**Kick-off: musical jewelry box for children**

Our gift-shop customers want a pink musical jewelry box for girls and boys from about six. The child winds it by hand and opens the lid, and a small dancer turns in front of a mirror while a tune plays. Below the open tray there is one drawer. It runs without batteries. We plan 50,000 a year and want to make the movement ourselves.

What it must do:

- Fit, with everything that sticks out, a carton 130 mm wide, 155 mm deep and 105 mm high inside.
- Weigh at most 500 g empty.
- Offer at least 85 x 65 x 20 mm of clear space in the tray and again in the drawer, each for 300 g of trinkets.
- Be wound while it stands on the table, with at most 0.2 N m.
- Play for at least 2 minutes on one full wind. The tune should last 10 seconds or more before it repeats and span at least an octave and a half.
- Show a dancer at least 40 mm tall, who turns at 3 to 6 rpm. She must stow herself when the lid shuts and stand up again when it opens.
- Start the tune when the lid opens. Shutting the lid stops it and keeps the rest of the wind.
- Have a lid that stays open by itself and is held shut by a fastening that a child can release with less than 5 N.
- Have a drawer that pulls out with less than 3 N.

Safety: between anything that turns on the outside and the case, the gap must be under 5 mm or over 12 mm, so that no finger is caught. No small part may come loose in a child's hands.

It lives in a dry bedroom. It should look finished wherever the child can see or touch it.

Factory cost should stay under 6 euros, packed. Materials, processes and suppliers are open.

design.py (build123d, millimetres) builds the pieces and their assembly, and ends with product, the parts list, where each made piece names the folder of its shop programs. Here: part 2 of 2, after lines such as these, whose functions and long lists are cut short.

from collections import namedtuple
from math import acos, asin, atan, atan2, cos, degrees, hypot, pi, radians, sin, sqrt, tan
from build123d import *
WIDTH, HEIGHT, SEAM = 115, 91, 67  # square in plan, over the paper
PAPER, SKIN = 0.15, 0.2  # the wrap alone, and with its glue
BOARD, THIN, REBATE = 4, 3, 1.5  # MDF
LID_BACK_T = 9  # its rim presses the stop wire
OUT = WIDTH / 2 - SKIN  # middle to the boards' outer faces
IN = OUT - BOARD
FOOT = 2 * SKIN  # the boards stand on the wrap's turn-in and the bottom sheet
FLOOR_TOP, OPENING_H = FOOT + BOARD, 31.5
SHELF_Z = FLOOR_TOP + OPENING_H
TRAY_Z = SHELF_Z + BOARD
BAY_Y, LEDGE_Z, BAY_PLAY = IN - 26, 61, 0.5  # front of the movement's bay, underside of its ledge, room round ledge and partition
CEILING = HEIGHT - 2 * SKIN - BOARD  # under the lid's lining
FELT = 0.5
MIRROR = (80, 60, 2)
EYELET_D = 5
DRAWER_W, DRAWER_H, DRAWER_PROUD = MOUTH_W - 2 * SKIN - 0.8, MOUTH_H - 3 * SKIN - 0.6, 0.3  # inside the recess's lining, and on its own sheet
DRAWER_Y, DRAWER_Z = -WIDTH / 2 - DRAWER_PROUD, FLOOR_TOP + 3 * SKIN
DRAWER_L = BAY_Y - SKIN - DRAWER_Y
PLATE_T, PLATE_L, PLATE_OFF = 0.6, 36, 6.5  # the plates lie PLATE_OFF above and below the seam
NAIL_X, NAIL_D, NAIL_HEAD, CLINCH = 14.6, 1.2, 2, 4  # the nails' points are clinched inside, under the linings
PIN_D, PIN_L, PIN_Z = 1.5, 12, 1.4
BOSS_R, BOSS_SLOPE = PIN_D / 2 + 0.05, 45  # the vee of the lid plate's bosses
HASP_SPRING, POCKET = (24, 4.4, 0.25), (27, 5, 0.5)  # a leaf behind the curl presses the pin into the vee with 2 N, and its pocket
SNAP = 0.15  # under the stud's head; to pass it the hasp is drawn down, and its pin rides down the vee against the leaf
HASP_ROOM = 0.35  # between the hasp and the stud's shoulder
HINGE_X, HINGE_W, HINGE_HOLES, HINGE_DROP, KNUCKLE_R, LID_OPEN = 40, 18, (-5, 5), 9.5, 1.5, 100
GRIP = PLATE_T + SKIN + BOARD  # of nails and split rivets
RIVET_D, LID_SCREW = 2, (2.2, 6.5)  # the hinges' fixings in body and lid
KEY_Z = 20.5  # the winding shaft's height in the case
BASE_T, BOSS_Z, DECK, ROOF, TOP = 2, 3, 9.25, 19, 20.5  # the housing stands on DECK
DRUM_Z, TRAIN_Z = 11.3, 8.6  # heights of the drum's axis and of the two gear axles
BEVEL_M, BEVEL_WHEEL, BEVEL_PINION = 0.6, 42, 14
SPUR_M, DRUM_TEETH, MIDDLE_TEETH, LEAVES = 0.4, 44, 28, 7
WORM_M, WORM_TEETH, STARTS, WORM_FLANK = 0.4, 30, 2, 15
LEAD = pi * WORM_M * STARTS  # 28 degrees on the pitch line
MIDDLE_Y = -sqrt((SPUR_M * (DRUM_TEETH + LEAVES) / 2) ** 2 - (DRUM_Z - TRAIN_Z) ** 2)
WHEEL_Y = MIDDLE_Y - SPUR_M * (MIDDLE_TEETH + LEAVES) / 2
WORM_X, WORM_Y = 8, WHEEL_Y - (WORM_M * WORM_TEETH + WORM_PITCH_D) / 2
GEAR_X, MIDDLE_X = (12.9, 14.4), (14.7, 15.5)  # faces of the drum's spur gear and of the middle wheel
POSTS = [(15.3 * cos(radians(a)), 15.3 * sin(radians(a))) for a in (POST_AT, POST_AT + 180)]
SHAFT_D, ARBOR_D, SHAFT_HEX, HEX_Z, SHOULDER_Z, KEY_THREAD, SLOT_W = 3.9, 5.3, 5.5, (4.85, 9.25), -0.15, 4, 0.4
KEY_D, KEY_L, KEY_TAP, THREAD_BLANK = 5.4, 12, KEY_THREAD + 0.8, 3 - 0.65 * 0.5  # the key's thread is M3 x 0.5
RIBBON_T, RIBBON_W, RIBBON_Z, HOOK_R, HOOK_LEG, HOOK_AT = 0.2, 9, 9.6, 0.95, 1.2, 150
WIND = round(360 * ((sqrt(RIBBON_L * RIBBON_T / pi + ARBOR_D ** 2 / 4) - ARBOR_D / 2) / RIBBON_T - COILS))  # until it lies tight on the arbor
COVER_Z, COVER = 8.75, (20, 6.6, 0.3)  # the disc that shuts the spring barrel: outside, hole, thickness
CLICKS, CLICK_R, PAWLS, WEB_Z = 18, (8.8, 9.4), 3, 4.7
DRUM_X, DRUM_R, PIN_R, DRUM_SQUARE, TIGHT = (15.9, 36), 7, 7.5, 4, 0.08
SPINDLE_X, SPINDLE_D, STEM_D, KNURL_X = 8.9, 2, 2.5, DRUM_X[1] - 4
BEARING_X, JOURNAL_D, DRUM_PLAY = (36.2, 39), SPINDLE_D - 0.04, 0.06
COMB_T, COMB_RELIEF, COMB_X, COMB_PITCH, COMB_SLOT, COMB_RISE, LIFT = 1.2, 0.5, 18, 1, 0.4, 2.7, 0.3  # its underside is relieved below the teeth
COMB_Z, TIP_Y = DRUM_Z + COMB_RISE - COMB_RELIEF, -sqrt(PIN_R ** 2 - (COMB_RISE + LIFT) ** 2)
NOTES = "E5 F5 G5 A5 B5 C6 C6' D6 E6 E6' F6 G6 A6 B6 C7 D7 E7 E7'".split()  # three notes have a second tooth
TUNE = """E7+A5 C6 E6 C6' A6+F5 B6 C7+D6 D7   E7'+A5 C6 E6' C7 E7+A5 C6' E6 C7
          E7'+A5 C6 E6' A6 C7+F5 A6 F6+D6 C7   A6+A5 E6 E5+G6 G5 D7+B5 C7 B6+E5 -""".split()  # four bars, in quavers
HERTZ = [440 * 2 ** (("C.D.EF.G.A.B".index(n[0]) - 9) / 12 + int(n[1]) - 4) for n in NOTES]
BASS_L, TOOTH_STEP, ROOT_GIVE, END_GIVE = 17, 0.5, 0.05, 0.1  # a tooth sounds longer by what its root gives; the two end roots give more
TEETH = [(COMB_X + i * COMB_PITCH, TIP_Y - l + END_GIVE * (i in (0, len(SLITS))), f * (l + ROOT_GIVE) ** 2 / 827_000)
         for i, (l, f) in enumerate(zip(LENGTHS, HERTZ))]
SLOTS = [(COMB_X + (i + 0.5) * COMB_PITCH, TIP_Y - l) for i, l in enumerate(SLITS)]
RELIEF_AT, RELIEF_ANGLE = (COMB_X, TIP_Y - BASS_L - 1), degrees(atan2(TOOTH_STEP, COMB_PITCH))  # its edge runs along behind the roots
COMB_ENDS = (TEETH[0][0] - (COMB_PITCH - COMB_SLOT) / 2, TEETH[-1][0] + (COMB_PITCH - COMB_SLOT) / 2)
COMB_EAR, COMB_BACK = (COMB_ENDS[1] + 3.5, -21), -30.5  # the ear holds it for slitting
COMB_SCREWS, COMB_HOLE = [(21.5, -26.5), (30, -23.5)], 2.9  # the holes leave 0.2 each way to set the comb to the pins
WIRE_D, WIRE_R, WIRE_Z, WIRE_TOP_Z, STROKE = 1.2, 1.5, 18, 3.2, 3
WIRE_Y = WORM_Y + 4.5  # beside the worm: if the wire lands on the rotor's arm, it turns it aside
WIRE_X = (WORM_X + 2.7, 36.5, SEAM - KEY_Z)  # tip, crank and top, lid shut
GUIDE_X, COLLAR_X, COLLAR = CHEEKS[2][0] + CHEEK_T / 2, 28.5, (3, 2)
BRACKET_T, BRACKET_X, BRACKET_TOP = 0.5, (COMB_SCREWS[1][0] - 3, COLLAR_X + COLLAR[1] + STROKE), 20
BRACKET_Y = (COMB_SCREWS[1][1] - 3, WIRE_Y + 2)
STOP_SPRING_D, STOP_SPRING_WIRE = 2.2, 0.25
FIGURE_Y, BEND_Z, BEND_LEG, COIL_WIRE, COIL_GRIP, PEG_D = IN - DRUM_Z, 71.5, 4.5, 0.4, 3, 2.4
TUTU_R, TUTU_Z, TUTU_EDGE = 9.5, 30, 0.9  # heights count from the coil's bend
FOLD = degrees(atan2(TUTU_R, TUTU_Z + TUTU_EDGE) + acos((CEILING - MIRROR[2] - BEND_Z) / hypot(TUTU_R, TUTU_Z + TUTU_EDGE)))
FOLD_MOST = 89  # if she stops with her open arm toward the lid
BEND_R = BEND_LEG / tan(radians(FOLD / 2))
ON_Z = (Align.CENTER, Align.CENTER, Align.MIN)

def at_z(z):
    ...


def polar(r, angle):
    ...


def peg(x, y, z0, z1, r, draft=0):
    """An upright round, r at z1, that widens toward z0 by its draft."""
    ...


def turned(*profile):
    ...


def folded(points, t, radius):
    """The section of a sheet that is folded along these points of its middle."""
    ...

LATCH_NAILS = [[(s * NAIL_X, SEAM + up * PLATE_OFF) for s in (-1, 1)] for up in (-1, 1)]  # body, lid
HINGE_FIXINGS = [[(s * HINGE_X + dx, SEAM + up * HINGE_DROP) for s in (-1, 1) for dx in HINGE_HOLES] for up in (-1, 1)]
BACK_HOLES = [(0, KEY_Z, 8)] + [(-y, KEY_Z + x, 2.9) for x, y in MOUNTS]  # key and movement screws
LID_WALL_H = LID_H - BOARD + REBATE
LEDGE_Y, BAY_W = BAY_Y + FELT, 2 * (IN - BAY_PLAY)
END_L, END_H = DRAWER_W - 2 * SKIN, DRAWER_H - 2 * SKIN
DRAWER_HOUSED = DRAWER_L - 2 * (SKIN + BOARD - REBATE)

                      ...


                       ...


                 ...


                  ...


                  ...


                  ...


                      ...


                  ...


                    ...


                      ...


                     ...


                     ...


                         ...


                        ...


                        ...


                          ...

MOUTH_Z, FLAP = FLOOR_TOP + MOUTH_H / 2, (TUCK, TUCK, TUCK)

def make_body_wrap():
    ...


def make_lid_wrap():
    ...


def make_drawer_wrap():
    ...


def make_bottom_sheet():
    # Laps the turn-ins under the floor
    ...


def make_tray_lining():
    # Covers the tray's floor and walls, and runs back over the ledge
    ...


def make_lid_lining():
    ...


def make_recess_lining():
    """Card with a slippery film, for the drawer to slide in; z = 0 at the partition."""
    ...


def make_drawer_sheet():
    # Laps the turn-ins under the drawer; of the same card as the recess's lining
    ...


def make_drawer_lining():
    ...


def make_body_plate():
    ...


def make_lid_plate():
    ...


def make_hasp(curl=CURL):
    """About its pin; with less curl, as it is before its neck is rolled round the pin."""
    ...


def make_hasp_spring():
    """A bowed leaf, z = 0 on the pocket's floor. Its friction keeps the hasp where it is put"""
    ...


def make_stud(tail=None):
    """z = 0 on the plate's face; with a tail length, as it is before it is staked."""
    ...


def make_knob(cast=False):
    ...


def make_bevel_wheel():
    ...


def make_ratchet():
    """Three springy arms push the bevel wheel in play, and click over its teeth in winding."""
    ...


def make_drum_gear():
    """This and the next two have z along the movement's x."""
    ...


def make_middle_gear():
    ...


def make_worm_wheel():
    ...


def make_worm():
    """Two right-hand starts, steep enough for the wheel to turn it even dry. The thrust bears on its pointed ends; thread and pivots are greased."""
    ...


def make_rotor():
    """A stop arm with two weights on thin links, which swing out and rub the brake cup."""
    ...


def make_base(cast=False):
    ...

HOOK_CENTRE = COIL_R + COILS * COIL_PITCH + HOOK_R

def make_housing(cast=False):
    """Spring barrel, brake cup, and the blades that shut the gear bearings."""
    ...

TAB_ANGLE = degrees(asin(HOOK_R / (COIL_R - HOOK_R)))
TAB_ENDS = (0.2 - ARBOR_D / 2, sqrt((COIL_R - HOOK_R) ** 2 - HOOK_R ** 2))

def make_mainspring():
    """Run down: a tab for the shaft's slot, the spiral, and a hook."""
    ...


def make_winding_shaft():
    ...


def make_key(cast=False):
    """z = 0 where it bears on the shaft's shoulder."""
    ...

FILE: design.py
def make_drum(cast=False):
    """z along the movement's x; die cast with its pins."""
    (z0, z1), step = DRUM_X, 360 / len(TUNE)
    pin = Cone(0.55, 0.12, PIN_R - DRUM_R + 0.05, align=ON_Z)
    with BuildPart() as p:
        add(turned((0, z0), (DRUM_R, z0), (DRUM_R, z1 - 0.2), (6, z1 - 0.2), (5.6, z0 + 1.4), (2.4, z0 + 1.4), (2, z1), (0, z1)))
        fillet(p.edges().group_by(Axis.Z)[1], 0.6)
        with Locations((0, 0, GEAR_X[0] + 0.3)):
            Box(DRUM_SQUARE + TIGHT, DRUM_SQUARE + TIGHT, z0 - GEAR_X[0], align=ON_Z)
        places = [Location((0, 0, TEETH[NOTES.index(note)][0]), 180 + (k - 0.5) * step) * Location((DRUM_R - 0.05, 0, 0), (0, 90, 0))
                  for k, chord in enumerate(TUNE) for note in chord.split("+") if note in NOTES]
        with Locations(places):
            add(pin)
        if not cast:
            Hole(SPINDLE_D / 2, z1)
    return p.part


SLIP_R, KNURL_R = JOURNAL_D / 2, (SPINDLE_D + TIGHT) / 2
SPINDLE_PROFILE = [(SLIP_R - 0.2, SPINDLE_X), (SLIP_R, SPINDLE_X + 0.2), (SLIP_R, KNURL_X - 0.5), (KNURL_R, KNURL_X), (KNURL_R, DRUM_X[1]), (STEM_D / 2, DRUM_X[1]),
                   (STEM_D / 2, BEND_Z - BEND_LEG - KEY_Z - 0.2), (STEM_D / 2 - 0.2, BEND_Z - BEND_LEG - KEY_Z)]


def make_spindle():
    """Slips through the drum, and grips it by a short knurl."""
    return turned((0, SPINDLE_X), *SPINDLE_PROFILE, (0, SPINDLE_PROFILE[-1][1]))


COMB_OUTLINE = [(COMB_ENDS[0], TIP_Y), (COMB_ENDS[0], COMB_BACK, 1), (COMB_EAR[0], COMB_BACK, 1), (*COMB_EAR, 1), (COMB_ENDS[1], COMB_EAR[1], 1),
                (COMB_ENDS[1], TIP_Y)]  # x, y, radius


def make_comb():
    """One hard plate: a stiff back, and teeth that are slit and then ground thin, each to its note."""
    with BuildPart() as p:
        with BuildSketch() as plan:
            Polygon(*(corner[:2] for corner in COMB_OUTLINE), align=None)
            fillet([v for v in plan.vertices() if v.Y < TIP_Y - 1], 1)
            with Locations(COMB_SCREWS):
                Circle(COMB_HOLE / 2, mode=Mode.SUBTRACT)
            with Locations(SLOTS):
                Rectangle(COMB_SLOT, BASS_L + 1, align=(Align.CENTER, Align.MIN), mode=Mode.SUBTRACT)
        extrude(amount=COMB_T)
        with Locations(Location(RELIEF_AT, RELIEF_ANGLE)):
            Box(4 * BASS_L, BASS_L + 1, COMB_RELIEF, align=(Align.CENTER, Align.MIN, Align.MIN), mode=Mode.SUBTRACT)
        with Locations((0, 0, COMB_RELIEF)), Locations(TEETH):
            Box(COMB_PITCH, BASS_L + 1, COMB_T, align=(Align.CENTER, Align.MIN, Align.MIN), mode=Mode.SUBTRACT)
    return p.part


def make_stop_bracket():
    """Under a comb screw: the stop wire's upper guide, and the stop of its collar."""
    (x0, x1), (y0, y1), m = BRACKET_X, BRACKET_Y, BRACKET_T / 2
    with BuildPart() as p:
        with BuildSketch(Plane.XZ.offset(-y1)):
            add(folded([(x0, COMB_Z + COMB_T + m), (x1 + m, COMB_Z + COMB_T + m), (x1 + m, BRACKET_TOP)], BRACKET_T, BRACKET_T))
        extrude(amount=y1 - y0)
        with Locations(COMB_SCREWS[1]):
            Hole(COMB_HOLE / 2, TOP)
        with Locations(Plane.YZ.offset(x1)), Locations((WIRE_Y, WIRE_Z)):
            Hole(WIRE_D / 2 + 0.15, 1)
    return p.part


def make_stop_wire():
    tip, crank, top = WIRE_X
    with BuildPart() as p:
        with BuildLine(Plane.XZ):
            FilletPolyline((tip, WIRE_Z), (crank, WIRE_Z), (crank, WIRE_TOP_Z), (top, WIRE_TOP_Z), radius=WIRE_R)
        with BuildSketch(Plane.YZ.offset(tip)), Locations((0, WIRE_Z)):
            Circle(WIRE_D / 2)
        sweep()
    return p.part


def tube(outer, inner, length):
    return turned((inner / 2, 0), (outer / 2, 0), (outer / 2, length), (inner / 2, length))


def make_barrel_cover():
    return tube(*COVER)


def make_stop_collar():
    return tube(COLLAR[0], WIRE_D, COLLAR[1])


def make_stop_spring():
    return tube(STOP_SPRING_D, STOP_SPRING_D - 2 * STOP_SPRING_WIRE, COLLAR_X - GUIDE_X)


# ---------------------------------------------------------------- Figure
LIMBS = [[(-0.5, 8.5, 0.9), (-0.9, 14, 1.1), (-0.8, 20, 1.2), (-1, 29, 1.7)],  # standing leg: x, z, radius
         [(0.3, 18.5, 0.8), (3, 21, 0.9), (6.2, 24, 1.15), (1.2, 29, 1.6)],  # bent leg
         [(-2.4, 39.5, 1), (-6.4, 44, 0.85), (-4.6, 49.5, 0.7), (-1.8, 51.5, 0.7)],  # raised arm
         [(2.4, 39.5, 1), (7, 37.6, 0.85), (11.5, 37, 0.7)]]  # open arm


def make_ballerina():
    """z = 0 in the coil's bend. The limbs lie in the mould's parting plane."""
    plinth = BEND_LEG + COIL_GRIP
    with BuildPart() as p:
        add(turned((0, BEND_LEG), (PEG_D / 2, BEND_LEG), (PEG_D / 2, plinth), (4.5, plinth + 0.1), (4.5, plinth + 1.2), (0, plinth + 1.6)))
        with BuildSketch(Plane.XZ):
            with BuildLine():
                Polyline((0, 44), (0, TUTU_Z - 1.4), (3, TUTU_Z - 0.6), (TUTU_R, TUTU_Z), (TUTU_R, TUTU_Z + TUTU_EDGE), (3, TUTU_Z + 1.6))
                Spline((3, TUTU_Z + 1.6), (1.7, 34), (2.2, 38), (2.1, 39.8), (0.9, 41.2), (0.8, 44))
                Line((0.8, 44), (0, 44))
            make_face()
        revolve(axis=Axis.Z)
        balls = [(0, 44.6, 2.2), (0, 47.3, 1.2)]  # head and bun
        for limb in LIMBS:
            balls += [(x, z, r + 0.06) for x, z, r in limb]
            for (x0, z0, r0), (x1, z1, r1) in zip(limb, limb[1:]):
                loft([Plane((x, 0, z), (0, 1, 0), (x1 - x0, 0, z1 - z0)) * Face(Wire.make_circle(r)) for x, z, r in ((x0, z0, r0), (x1, z1, r1))])
        for x, z, r in balls:
            with Locations((x, 0, z)):
                Sphere(r, rotation=(90, 0, 17))
    return p.part


# ---------------------------------------------------------------- Bought parts
def make_figure_spring():
    """A coil, as the shut lid bends it; one end is stretched over the spindle and glued to its tip, the other glued on the figure's peg."""
    reach, turns, r = BEND_LEG + COIL_GRIP - COIL_WIRE / 2, 22, (STEM_D + COIL_WIRE) / 2 - 0.03
    with BuildLine(Plane.YZ) as spine:
        FilletPolyline((0, -reach), (0, 0), polar(reach, 90 + FOLD), radius=BEND_R)
    path, count = spine.wire(), 8 * turns
    points = [Plane(path @ (k / count), (1, 0, 0), path % (k / count)).from_local_coords(polar(r, 45 * k)) for k in range(count + 1)]
    with BuildPart() as p:
        with BuildLine():
            helix = Spline(*points)
        with BuildSketch(helix ^ 0):
            Circle(COIL_WIRE / 2)
        sweep(is_frenet=True)
    return p.part

def make_hinge_leaf(on_lid):
    """About its pin, z toward the case. The lid's leaf has a lug that lands on the body's leaf."""
    up, t = (1 if on_lid else -1), PLATE_T
    with BuildPart() as p:
        with BuildSketch(at_z(KNUCKLE_R - t)):
            Rectangle(HINGE_W, HINGE_DROP + 3, align=(Align.CENTER, Align.MIN if on_lid else Align.MAX))
            with Locations([(x, up * HINGE_DROP) for x in HINGE_HOLES]):
                Circle(1.15, mode=Mode.SUBTRACT)
        extrude(amount=t)
        Cylinder(KNUCKLE_R, HINGE_W, rotation=(0, 90, 0))
        with Locations([(s * HINGE_W / 3, 0) for s in (-1, 1)] if on_lid else [(0, 0)]):
            Cylinder(KNUCKLE_R + 0.1, HINGE_W / 3 + 0.1, rotation=(0, 90, 0), mode=Mode.SUBTRACT)
        Cylinder(0.8 if on_lid else 0.75, HINGE_W, rotation=(0, 90, 0), mode=Mode.SUBTRACT if on_lid else Mode.ADD)
        if on_lid:
            with Locations(Rot(LID_OPEN, 0, 0)), Locations((0, -2.6, KNUCKLE_R - 1.5 * t)):
                Box(HINGE_W / 3 - 0.2, 3.6, t)
    return p.part


def make_mirror():
    with BuildPart() as p:
        with BuildSketch():
            Ellipse(MIRROR[0] / 2, MIRROR[1] / 2)
        extrude(amount=MIRROR[2])
    return p.part


def make_eyelet():
    r = EYELET_D / 2
    return turned((r - 0.3, -4.5), (r, -4.5), (r, 0), (r + 1.5, 0), (r + 1.1, 0.5), (r + 0.1, 0.5), (r - 0.3, 0))


def headed(d, head, high, length):
    with BuildPart() as p:
        with BuildSketch(Plane.XZ):
            with BuildLine():
                Polyline((head / 2, 0), (d / 2, 0), (d / 2, -length), (0, -length), (0, high))
                TangentArc((0, high), (head / 2, 0), tangent=(1, 0))
            make_face()
        revolve(axis=Axis.Z)
    return p.part


def make_latch_nail():
    """Driven through the undrilled board, its point clinched flush."""
    z = NAIL_D / 2 - GRIP
    with BuildPart() as p:
        with BuildLine(Plane.XZ):
            FilletPolyline((0, -1), (0, z), (CLINCH, z), radius=NAIL_D)
        with BuildSketch(at_z(-1)):
            Circle(NAIL_D / 2)
        sweep()
        add(headed(NAIL_D, NAIL_HEAD, 0.5, 1))
    return p.part


def make_body_rivet():
    """A split rivet, its two legs spread on the board."""
    with BuildPart() as p:
        add(headed(RIVET_D, 2 * RIVET_D, 0.8, GRIP))
        with BuildSketch(at_z(-GRIP)):
            SlotOverall(4 * RIVET_D, RIVET_D)
        extrude(amount=-0.7)
    return p.part


def make_screw(d, length):
    head, k = {2: (4, 1.6), 2.2: (4.2, 1.8), 2.5: (5, 2.1), 3: (5.6, 2.4)}[d]
    with BuildPart() as p:
        add(turned((0, -length), (d / 2, -length), (d / 2, 0), (head / 2, 0), (head / 2, 0.45 * k), (0.29 * head, k), (0, k)))
        with Locations((0, 0, k)), PolarLocations(0, 2, angular_range=180):
            Box(d, 0.2 * d, k, mode=Mode.SUBTRACT)
    return p.part


def meshed(line, teeth, turn, mate):
    """How far a gear is turned to mesh with one that is turned so far, along a line of centres at that angle."""
    return line + 180 + 180 / mate + (line - turn) * teeth / mate


MOVEMENT = Location(Plane((0, IN, KEY_Z), (0, 0, 1), (0, -1, 0)))

if __name__ == "__main__":
    def wall(turn, z, out=OUT):  # a standing board: 0 at the back, 90 left, 180 in front, 270 right
        return Rot(0, 0, turn) * Location((0, out, z), (90, 0, 0))

    def outside(y, x, z):  # z out of the front or the back
        return Location((x, y, z), (90 if y < 0 else -90, 0, 0))

    def along(y, z, turn=0, x=0):  # z along the drum
        return MOVEMENT * Location(Plane.YZ.offset(x)) * Location((y, z, 0), turn)

    middle_turn = meshed(degrees(atan2(TRAIN_Z - DRUM_Z, MIDDLE_Y)), DRUM_TEETH, 0, LEAVES)
    wheel_turn = meshed(180, MIDDLE_TEETH, middle_turn, LEAVES)

    governor, face = MOVEMENT * Pos(WORM_X, WORM_Y), WIDTH / 2
    drawer, over = Pos(0, DRAWER_Y + DRAWER_L / 2, DRAWER_Z), Rot(0, 180, 0)
    hasp, figure = outside(-face - PIN_Z, 0, SEAM + PLATE_OFF), Pos(0, FIGURE_Y, BEND_Z)
    folded_figure = figure * Rot(FOLD, 0, 0)
    hinges = [Location((x, face + KNUCKLE_R, SEAM), (90, 0, 0)) for x in (-HINGE_X, HINGE_X)]
    assembly = Compound(children=[
        Pos(0, -OUT, FOOT) * make_floor(),  # Floor-1
        wall(90, FOOT) * make_left_side(),  # Left side-1
        wall(270, FOOT) * make_right_side(),  # Right side-1
        wall(0, FOOT) * make_back(),  # Back-1
        wall(180, TRAY_Z) * make_front(),  # Front-1
        Pos(0, -OUT, SHELF_Z) * make_shelf(),  # Shelf-1
        wall(0, FLOOR_TOP - REBATE, BAY_Y + THIN) * make_partition(),  # Partition-1
        Pos(0, LEDGE_Y, LEDGE_Z) * make_ledge(),  # Ledge-1
        Pos(0, 0, SKIN) * make_body_wrap(),  # Body wrap-1
        Pos() * make_bottom_sheet(),  # Bottom sheet-1
        Pos(0, 0, TRAY_Z) * make_tray_lining(),  # Tray lining-1
        wall(0, MOUTH_Z + SKIN, BAY_Y - SKIN + PAPER) * make_recess_lining(),  # Recess lining-1
        Pos(0, FIGURE_Y, LEDGE_Z + BOARD + FELT) * make_eyelet(),  # Eyelet-1
        Location((0, OUT, HEIGHT - SKIN), (180, 0, 0)) * make_lid_top(),  # Lid top-1
        wall(0, SEAM + SKIN, -IN) * make_lid_front(),  # Lid front-1
        wall(0, SEAM + SKIN) * make_lid_back(),  # Lid back-1
        *[at * make_lid_side() for at in (wall(90, SEAM + SKIN), wall(270, SEAM + SKIN + LID_WALL_H) * Rot(0, 0, 180))],  # Lid side
        Pos(0, 0, HEIGHT) * over * make_lid_wrap(),  # Lid wrap-1
        Pos(0, (BOARD - LID_BACK_T) / 2, CEILING + PAPER) * over * make_lid_lining(),  # Lid lining-1
        Pos(0, 0, CEILING - MIRROR[2]) * make_mirror(),  # Mirror-1
        drawer * wall(180, SKIN, DRAWER_L / 2 - SKIN) * make_drawer_front(),  # Drawer front-1
        drawer * wall(0, SKIN, DRAWER_L / 2 - SKIN) * make_drawer_back(),  # Drawer back-1
        *[drawer * wall(a, SKIN, END_L / 2) * make_drawer_side() for a in (90, 270)],  # Drawer side
        drawer * Pos(0, -DRAWER_HOUSED / 2, SKIN) * make_drawer_bottom(),  # Drawer bottom-1
        drawer * Rot(0, 0, 180) * make_drawer_wrap(),  # Drawer wrap-1
        drawer * Pos(0, 0, -SKIN) * make_drawer_sheet(),  # Drawer sheet-1
        drawer * Pos(0, 0, SKIN + THIN) * make_drawer_lining(),  # Drawer lining-1
        outside(DRAWER_Y, 0, DRAWER_Z + DRAWER_H / 2) * make_knob(),  # Knob-1
        Location((0, DRAWER_Y + SKIN + BOARD, DRAWER_Z + DRAWER_H / 2), (-90, 0, 0)) * make_screw(3, 8),  # Knob screw-1
        outside(-face, 0, SEAM - PLATE_OFF) * make_body_plate(),  # Body plate-1
        outside(-face - PLATE_T, 0, SEAM - PLATE_OFF) * make_stud(),  # Stud-1
        outside(-face, 0, SEAM + PLATE_OFF) * make_lid_plate(),  # Lid plate-1
        hasp * make_hasp(),  # Hasp-1
        hasp * Rot(0, 90, 0) * Pos(0, 0, -PIN_L / 2) * peg(0, 0, 0, PIN_L, PIN_D / 2),  # Hasp pin-1
        outside(POCKET[2] - OUT, 0, SEAM + PLATE_OFF) * make_hasp_spring(),  # Hasp spring-1
        *[outside(-face - PLATE_T, x, z) * Rot(0, 0, 180 * (x < 0)) * make_latch_nail() for row in LATCH_NAILS for x, z in row],  # Latch nail
        *[place * make_hinge_leaf(False) for place in hinges],  # Hinge body leaf
        *[place * make_hinge_leaf(True) for place in hinges],  # Hinge lid leaf
        *[outside(face + PLATE_T, x, z) * make_body_rivet() for x, z in HINGE_FIXINGS[0]],  # Body rivet
        *[outside(face + PLATE_T, x, z) * make_screw(*LID_SCREW) for x, z in HINGE_FIXINGS[1]],  # Lid screw
        MOVEMENT * make_base(),  # Base-1
        *[outside(face, x, z) * make_screw(2.5, 10) for x, z, _ in BACK_HOLES[1:]],  # Mounting screw
        MOVEMENT * make_housing(),  # Housing-1
        *[MOVEMENT * Pos(x, y, ROOF) * make_screw(2, 6) for x, y in POSTS],  # Housing screw
        MOVEMENT * Location((0, 0, RIBBON_Z), HOOK_AT) * make_mainspring(),  # Mainspring-1
        MOVEMENT * Rot(0, 0, HOOK_AT + TAB_ANGLE) * make_winding_shaft(),  # Winding shaft-1
        MOVEMENT * Pos(0, 0, COVER_Z) * make_barrel_cover(),  # Barrel cover-1
        MOVEMENT * make_ratchet(),  # Ratchet-1
        MOVEMENT * Location((0, 0, SHOULDER_Z), 90) * make_key(),  # Key-1
        MOVEMENT * make_bevel_wheel(),  # Bevel wheel-1
        along(0, DRUM_Z) * make_drum_gear(),  # Drum gear-1
        along(0, DRUM_Z) * make_drum(),  # Drum-1
        along(0, DRUM_Z) * make_spindle(),  # Spindle-1
        along(MIDDLE_Y, TRAIN_Z, middle_turn) * make_middle_gear(),  # Middle gear-1
        along(WHEEL_Y, TRAIN_Z, wheel_turn) * make_worm_wheel(),  # Worm wheel-1
        governor * Rot(0, 0, 90 + (wheel_turn - 180) * WORM_TEETH / STARTS) * make_worm(),  # Worm-1
        governor * Rot(0, 0, 90) * make_rotor(),  # Rotor-1
        MOVEMENT * Pos(0, 0, COMB_Z) * make_comb(),  # Comb-1
        *[MOVEMENT * Pos(x, y, COMB_Z + COMB_T + t) * make_screw(2.5, 6) for (x, y), t in zip(COMB_SCREWS, (0, BRACKET_T))],  # Comb screw
        MOVEMENT * make_stop_bracket(),  # Stop bracket-1
        MOVEMENT * Pos(0, WIRE_Y) * make_stop_wire(),  # Stop wire-1
        along(WIRE_Y, WIRE_Z, x=COLLAR_X) * make_stop_collar(),  # Stop collar-1
        along(WIRE_Y, WIRE_Z, x=GUIDE_X) * make_stop_spring(),  # Stop spring-1
        figure * make_figure_spring(),  # Figure spring-1
        folded_figure * make_ballerina(),  # Ballerina-1
    ])

    def moved(x, y, z):  # a point of the movement, in the case
        return list((MOVEMENT * Pos(x, y, z)).position)

    def copies(name, count, first=1):
        return [f"{name}-{k}" for k in range(first, first + count)]

    def ones(names):
        return [f"{name}-1" for name in names.split(", ")]

    def put(names, way=None, travel=None, **words):
        return {"put": ones(names) if isinstance(names, str) else names, **({"from": way, "travel": travel} if way else {}), **words}

    def rolled_in(name, teeth, axle, pinion):  # a gear rolls down into its place about its pitch point with the pinion
        y, z = ((a * LEAVES + b * teeth) / (LEAVES + teeth) for a, b in zip(axle, pinion))
        return put([name], turn={"at": moved(GEAR_X[1], y, z), "axis": UP, "angle": 13}, path=[[-2, -1.5, 0], [0, -20, 0]])

    UP, DOWN, FORE, AFT, LEFT, RIGHT = [0, 0, 1], [0, 0, -1], [0, -1, 0], [0, 1, 0], [-1, 0, 0], [1, 0, 0]
    PINK = "#fbcde2"
    MADE = {
        ("MDF", "MDF"): "Floor, Left side, Right side, Back, Front, Shelf, Partition, Ledge, Lid top, Lid front, Lid back, Lid side, "
                        "Drawer front, Drawer back, Drawer side, Drawer bottom",
        ("card", f"{PINK} card"): "Body wrap, Lid wrap, Drawer wrap, Lid lining, Bottom sheet, Recess lining, Drawer sheet",
        ("felt", "#e79bb8 felt"): "Tray lining, Drawer lining",
        ("steel DC01", "nickel"): "Lid plate, Body plate, Hasp",
        ("stainless spring steel 301", "stainless steel"): "Hasp spring",
        ("steel DC01", "zinc steel"): "Stop bracket, Barrel cover",
        ("cold-heading steel C10C", "nickel"): "Stud, Winding shaft, Spindle",
        ("zinc", "chrome"): "Knob",
        ("zinc", "nickel"): "Key, Drum",
        ("zinc", "zinc"): "Base",
        ("PBT-GF30", "white plastic"): "Housing",
        ("acetal (POM)", "white plastic"): "Ratchet, Drum gear, Worm wheel",
        ("PA6", "black plastic"): "Bevel wheel, Middle gear",
        ("rubber CR", "black rubber"): "Rotor",
        ("spring steel", "spring steel"): "Mainspring, Comb, Stop spring",
        ("free-cutting steel 11SMnPb30", "steel"): "Worm",
        ("stainless steel 304", "stainless steel"): "Stop wire",
        ("brass C260", "brass"): "Stop collar",
        ("ABS", "#f8d9d6 plastic"): "Ballerina"}
    pieces = {name: {"folder": name.lower().replace(" ", "_"), "material": material, "finish": finish}
              for (material, finish), names in MADE.items() for name in names.split(", ")}
    stock_hinge = {"bought": "box hinge 18 x 25 with 100 degree stop", "material": "steel DC01", "finish": "nickel"}
    pieces |= {
        "Hasp pin": {"bought": f"ISO2338 {PIN_D}x{PIN_L}"},
        "Latch nail": {"bought": f"clinch nail {NAIL_D} x 9", "material": "cold-heading steel C10C", "finish": "nickel"},
        "Body rivet": {"bought": f"split rivet {RIVET_D} x 8", "material": "cold-heading steel C10C", "finish": "nickel"},
        "Lid screw": {"bought": "TAPPING {}x{}".format(*LID_SCREW), "finish": "nickel"},
        "Hinge body leaf": stock_hinge, "Hinge lid leaf": stock_hinge,
        "Knob screw": {"bought": "ISO7045 M3x8"}, "Mounting screw": {"bought": "ISO7045 M2.5x10"},
        "Housing screw": {"bought": "ISO7045 M2x6"}, "Comb screw": {"bought": "ISO7045 M2.5x6"},
        "Eyelet": {"bought": "eyelet 5 x 4.5", "material": "brass C260", "finish": "nickel"},
        "Mirror": {"bought": "oval acrylic mirror 80 x 60 x 2", "material": "acrylic", "finish": "chrome"},
        "Figure spring": {"bought": "coil spring 0.4 x 3.2 x 14", "material": "stainless spring steel 301", "finish": "stainless steel",
                          "flexible": True}}
    for name in ("Mainspring", "Hasp spring", "Comb", "Ratchet", "Body wrap", "Lid wrap", "Drawer wrap"):
        pieces[name]["flexible"] = True
    for name in ("Stud", "Hasp", "Latch nail", "Body rivet"):
        pieces[name]["set"] = True
    pieces["Winding shaft"]["threads"] = [{"male": True, "d": 3, "pitch": 0.5, "from": [0, 0, SHOULDER_Z - 0.5], "to": [0, 0, SHOULDER_Z - KEY_THREAD]}]
    pieces["Key"]["threads"] = [{"male": False, "d": 3, "pitch": 0.5, "from": [0, 0, 0], "to": [0, 0, -KEY_TAP]}]

    GLUED = {"Floor-1": "Left side, Right side, Back, Partition", "Back-1": "Left side, Right side, Ledge",
             "Shelf-1": "Left side, Right side, Front, Partition", "Front-1": "Left side, Right side",
             "Ledge-1": "Partition, Eyelet", "Body wrap-1": "Front, Left side, Back, Right side, Floor, Bottom sheet",
             "Tray lining-1": "Shelf, Body wrap, Partition, Ledge", "Recess lining-1": "Partition, Body wrap",
             "Lid top-1": "Lid front, Lid back, Lid lining", "Lid wrap-1": "Lid top, Lid front, Lid back, Lid lining", "Lid lining-1": "Mirror",
             "Drawer bottom-1": "Drawer front, Drawer back, Drawer lining", "Drawer wrap-1": "Drawer front, Drawer back, Drawer lining, Drawer sheet",
             "Key-1": "Winding shaft", "Knob-1": "Knob screw",  # threadlocker, so that neither key nor knob can become a loose small part
             **dict.fromkeys(copies("Lid side", 2), "Lid front, Lid back, Lid top, Lid wrap"),
             **dict.fromkeys(copies("Drawer side", 2), "Drawer front, Drawer back, Drawer bottom, Drawer wrap")}
    OPEN, UPRIGHT = {"hasp": 60, "lid": LID_OPEN}, {"coil": FOLD / 2, "figure": FOLD / 2}
    KNEE = BEND_LEG - BEND_R * tan(radians(FOLD / 4))

    product = {
        "name": "Musical jewelry box", "yearly": 50000, "pieces": pieces,
        "bodies": {
            "case": ["Floor-1"],
            "lid": ones("Lid top, Lid front, Lid back, Lid wrap, Lid lining, Mirror, Lid plate, Hasp spring") + copies("Lid side", 2)
            + copies("Hinge lid leaf", 2) + copies("Lid screw", 4) + copies("Latch nail", 2, 3),
            "pin": ["Hasp pin-1"], "hasp": ["Hasp-1"],
            "drawer": ones("Drawer front, Drawer back, Drawer bottom, Drawer wrap, Drawer sheet, Drawer lining, Knob, Knob screw") + copies("Drawer side", 2),
            "winder": ones("Winding shaft, Ratchet, Barrel cover, Key, Mainspring"),  # only the mainspring's tab turns; its hook stays in the housing
            "bevel wheel": ["Bevel wheel-1"], "drum": ones("Drum gear, Drum, Spindle"),
            "middle gear": ["Middle gear-1"], "worm wheel": ["Worm wheel-1"], "governor": ones("Worm, Rotor"),
            "stop": ones("Stop wire, Stop collar"), "coil": ["Figure spring-1"], "figure": ["Ballerina-1"]},
        "joins": [[a, b, "glue"] for a, names in GLUED.items() for b in ones(names)] + [
            ["Stud-1", "Body plate-1", "stake"], ["Ratchet-1", "Winding shaft-1", "press"],
            ["Drum gear-1", "Drum-1", "press"], ["Spindle-1", "Drum-1", "press"], ["Rotor-1", "Worm-1", "press"],
            ["Stop collar-1", "Stop wire-1", "crimp"], ["Figure spring-1", "Spindle-1", "press"], ["Figure spring-1", "Ballerina-1", "glue"],
            *[[rivet, "Back-1", "stake"] for rivet in copies("Body rivet", 4)]],

        "joints": [
            {"name": "lid", "type": "hinge", "on": "case", "moves": "lid", "at": [0, face + KNUCKLE_R, SEAM], "axis": LEFT, "range": [0, LID_OPEN],
             "after": {"hasp": 60}},
            {"name": "snap", "type": "slide", "on": "lid", "moves": "pin", "at": list(hasp.position), "axis": [0, *polar(1, -BOSS_SLOPE)],
             "range": [0, round(HASP_ROOM / cos(radians(BOSS_SLOPE)), 1)]},
            {"name": "hasp", "type": "hinge", "on": "pin", "moves": "hasp", "at": list(hasp.position), "axis": LEFT, "range": [-1, 150],
             "holds_by": ["Hasp spring-1", "Hasp-1"]},
            {"name": "drawer", "type": "slide", "on": "case", "moves": "drawer", "at": list(drawer.position), "axis": FORE, "range": [0, DRAWER_L],
             "comes_out": True},
            {"name": "play", "type": "hinge", "on": "case", "moves": "bevel wheel", "at": moved(0, 0, WEB_Z), "axis": AFT,
             "after": {**OPEN, **UPRIGHT}},
            # The ratchet lets "wind" go forward only; the key comes back together with the bevel wheel, in "play"
            {"name": "wind", "type": "hinge", "on": "bevel wheel", "moves": "winder", "at": moved(0, 0, WEB_Z), "axis": FORE, "range": [0, WIND]},
            {"name": "drum", "type": "hinge", "on": "case", "moves": "drum", "at": moved(DRUM_X[0], 0, DRUM_Z), "axis": DOWN},
            {"name": "middle gear", "type": "hinge", "on": "case", "moves": "middle gear", "at": moved(MIDDLE_X[0], MIDDLE_Y, TRAIN_Z), "axis": DOWN},
            {"name": "worm wheel", "type": "hinge", "on": "case", "moves": "worm wheel", "at": moved(WORM_X, WHEEL_Y, TRAIN_Z), "axis": DOWN},
            {"name": "governor", "type": "hinge", "on": "case", "moves": "governor", "at": moved(WORM_X, WORM_Y, TRAIN_Z), "axis": AFT},
            # Below 0 only a finger pushes the stop wire, until its crank meets the comb
            {"name": "stop", "type": "slide", "on": "case", "moves": "stop", "at": moved(GUIDE_X, WIRE_Y, WIRE_Z), "axis": UP, "range": [-0.6, STROKE]},
            *[{"name": name, "type": "hinge", "on": on, "moves": name, "at": list(at.position), "axis": LEFT, "range": [(FOLD - FOLD_MOST) / 2, FOLD / 2],
               "flexes": "Figure spring-1", "after": OPEN}
              for name, on, at in (("coil", "drum", figure * Pos(0, 0, -KNEE)), ("figure", "coil", folded_figure * Pos(0, 0, KNEE)))]],
        "stops": [{"joint": "lid", "at": LID_OPEN, "between": ["Hinge lid leaf-1", "Hinge body leaf-1"]},
                  {"joint": "drawer", "at": 0, "between": ["Drawer wrap-1", "Recess lining-1"]},
                  {"joint": "stop", "at": STROKE, "between": ["Stop collar-1", "Stop bracket-1"]}],
        "couples": [{"follows": "drum", "drive": "play", "ratio": BEVEL_WHEEL / BEVEL_PINION, "between": ones("Drum gear, Bevel wheel")},
                    {"follows": "middle gear", "drive": "drum", "ratio": -DRUM_TEETH / LEAVES, "between": ones("Middle gear, Drum gear")},
                    {"follows": "worm wheel", "drive": "middle gear", "ratio": -MIDDLE_TEETH / LEAVES, "between": ones("Worm wheel, Middle gear")},
                    {"follows": "governor", "drive": "worm wheel", "ratio": WORM_TEETH / STARTS, "starts": STARTS, "between": ones("Worm, Worm wheel")}],
        "followers": [{"joint": "stop", "between": ones("Stop wire, Lid wrap"), "toward": 1}, {"joint": "snap", "between": ones("Hasp, Stud"), "toward": -1}],
        "plucks": [ones("Comb, Drum")],
        "bends": [ones("Ratchet, Bevel wheel"), ones("Hasp spring, Hasp")],
        "springs": [{"copy": "Mainspring-1", "from": ["case", moved(*polar(HOOK_CENTRE + HOOK_R, HOOK_AT), RIBBON_Z + RIBBON_W / 2)],
                     "to": ["winder", moved(*polar(TAB_ENDS[0], HOOK_AT + TAB_ANGLE), RIBBON_Z + RIBBON_W / 2)]},
                    {"copy": "Stop spring-1", "from": ["case", moved(GUIDE_X, WIRE_Y, WIRE_Z)], "to": ["stop", moved(COLLAR_X, WIRE_Y, WIRE_Z)]},
                    {"copy": "Figure spring-1", "from": ["drum", [0, FIGURE_Y, BEND_Z - BEND_LEG - COIL_GRIP]],
                     "to": ["figure", list((folded_figure * Pos(0, 0, BEND_LEG + COIL_GRIP)).position)]}],
        "teeth": [{"note_hz": round(f), "root": moved(x, root, COMB_Z + COMB_RELIEF + t / 2), "tip": moved(x, TIP_Y, COMB_Z + COMB_RELIEF + t / 2)}
                  for f, (x, root, t) in zip(HERTZ, TEETH)],
        "order": [
            put("Left side"), put("Floor", RIGHT, 10), put("Back", AFT, 10), put("Shelf", RIGHT, 10), put("Front", UP, 35), put("Right side", RIGHT, 10),
            put("Body wrap", in_place="wound"), put("Bottom sheet", DOWN, 10),
            put(["Hinge body leaf-1", "Hinge lid leaf-1"], AFT, 10), put(["Hinge body leaf-2", "Hinge lid leaf-2"], AFT, 10),
            put(copies("Body rivet", 4), AFT, 10),

            {"group": "movement", "steps": [
                put("Base"), put("Bevel wheel", FORE, 20), put("Worm wheel", FORE, 20),  # the gears go into the lying base one by one, greased
                {"group": "governor", "steps": [put("Worm"), put("Rotor", FORE, 8)]},
                put(["@governor"], path=[[0, -3 * LEAD, 0], [0, -15, 0]], lead=LEAD, at=moved(WORM_X, WORM_Y, TRAIN_Z)),
                rolled_in("Middle gear-1", MIDDLE_TEETH, (MIDDLE_Y, TRAIN_Z), (WHEEL_Y, TRAIN_Z)),
                {"group": "drum", "steps": [put("Drum gear"), put("Drum", UP, 8)]},
                rolled_in("@drum", DRUM_TEETH, (0, DRUM_Z), (MIDDLE_Y, TRAIN_Z)),  # the base's nest cradles it until the spindle is in
                {"group": "barrel", "steps": [put("Housing"), put("Mainspring", AFT, 15), put("Winding shaft", AFT, 15), put("Barrel cover", AFT, 15),
                                              put("Ratchet", AFT, 15)]}, put(["@barrel"], FORE, 30), put(copies("Housing screw", 2), FORE, 15),
                put("Spindle", UP, 35),  # a forked anvil between drum gear and drum takes the press force on the drum's end face
                put("Comb", FORE, 10), put("Comb screw", FORE, 12),
                {"group": "stop", "steps": [put("Stop wire"), put("Stop bracket", DOWN, 30), put("Stop collar", DOWN, 25), put("Stop spring", DOWN, 25)]},
                put(["@stop"], UP, 30), put(["Comb screw-2"], FORE, 12)]},  # tune and stop are tried here, before the movement is shut in
            put(["@movement"], path=[[0, -4.6, 0], [0, 0, 70]]), put(copies("Mounting screw", 3), AFT, 15), put("Key", AFT, 10),
            put("Partition", UP, 70), put("Ledge", UP, 15), put("Recess lining", FORE, 90), put("Tray lining", UP, 35), put("Eyelet", UP, 10),
            put("Figure spring", UP, 10), put("Ballerina", [0, *polar(1, 90 + FOLD)], 5),  # they go on upright, and the lid folds them
            {"group": "lid", "steps": [put("Lid top"), put("Lid front", DOWN, 10), put("Lid back", DOWN, 10), put(copies("Lid side", 2), DOWN, 30),
                                       put("Hasp spring", FORE, 10), put("Lid wrap", in_place="wound"),  # this wrap is folded down on the lid
                                       put("Lid lining", DOWN, 30), put("Mirror", DOWN, 30)]},
            put(["@lid"], UP, 30), put(copies("Lid screw", 4), AFT, 15),
            {"group": "catch", "steps": [put("Body plate"), put("Stud", FORE, 8)]}, put(["@catch"], FORE, 10),
            {"group": "latch", "steps": [put("Lid plate"), put("Hasp pin", AFT, 5), put("Hasp", FORE, 10)]},
            # Both plates are nailed to the shut box with the hasp on its stud, so that no tolerance of the case reaches the snap.
            # The nails are then clinched with the lid open
            put(["@latch"], path=[[0, 0, -SNAP], [0, -10, 0]]), put(copies("Latch nail", 4), FORE, 10),
            {"group": "drawer", "steps": [put("Drawer bottom"), put("Drawer side", LEFT, 10), put(["Drawer side-2"], RIGHT, 10),
                                          put("Drawer front", FORE, 10), put("Drawer back", AFT, 10), put("Drawer wrap", in_place="wound"),
                                          put("Drawer sheet", DOWN, 10), put("Drawer lining", UP, 35), put("Knob", FORE, 10), put("Knob screw", AFT, 12)]},
            put(["@drawer"], FORE, 90)],
        "show": [{"move": {"wind": 360}, "seconds": 1}, {"move": {"hasp": 60}, "seconds": 0.4}, {"move": {"lid": LID_OPEN, **UPRIGHT}, "seconds": 1},
                 {"move": {"play": 120}, "seconds": 4, "steady": True}, {"move": {"drawer": 55}, "seconds": 0.8}],
        "spec": {"size": [WIDTH, None, HEIGHT], "loads": [{"joint": "wind", "newton_metres": 0.2}]}}
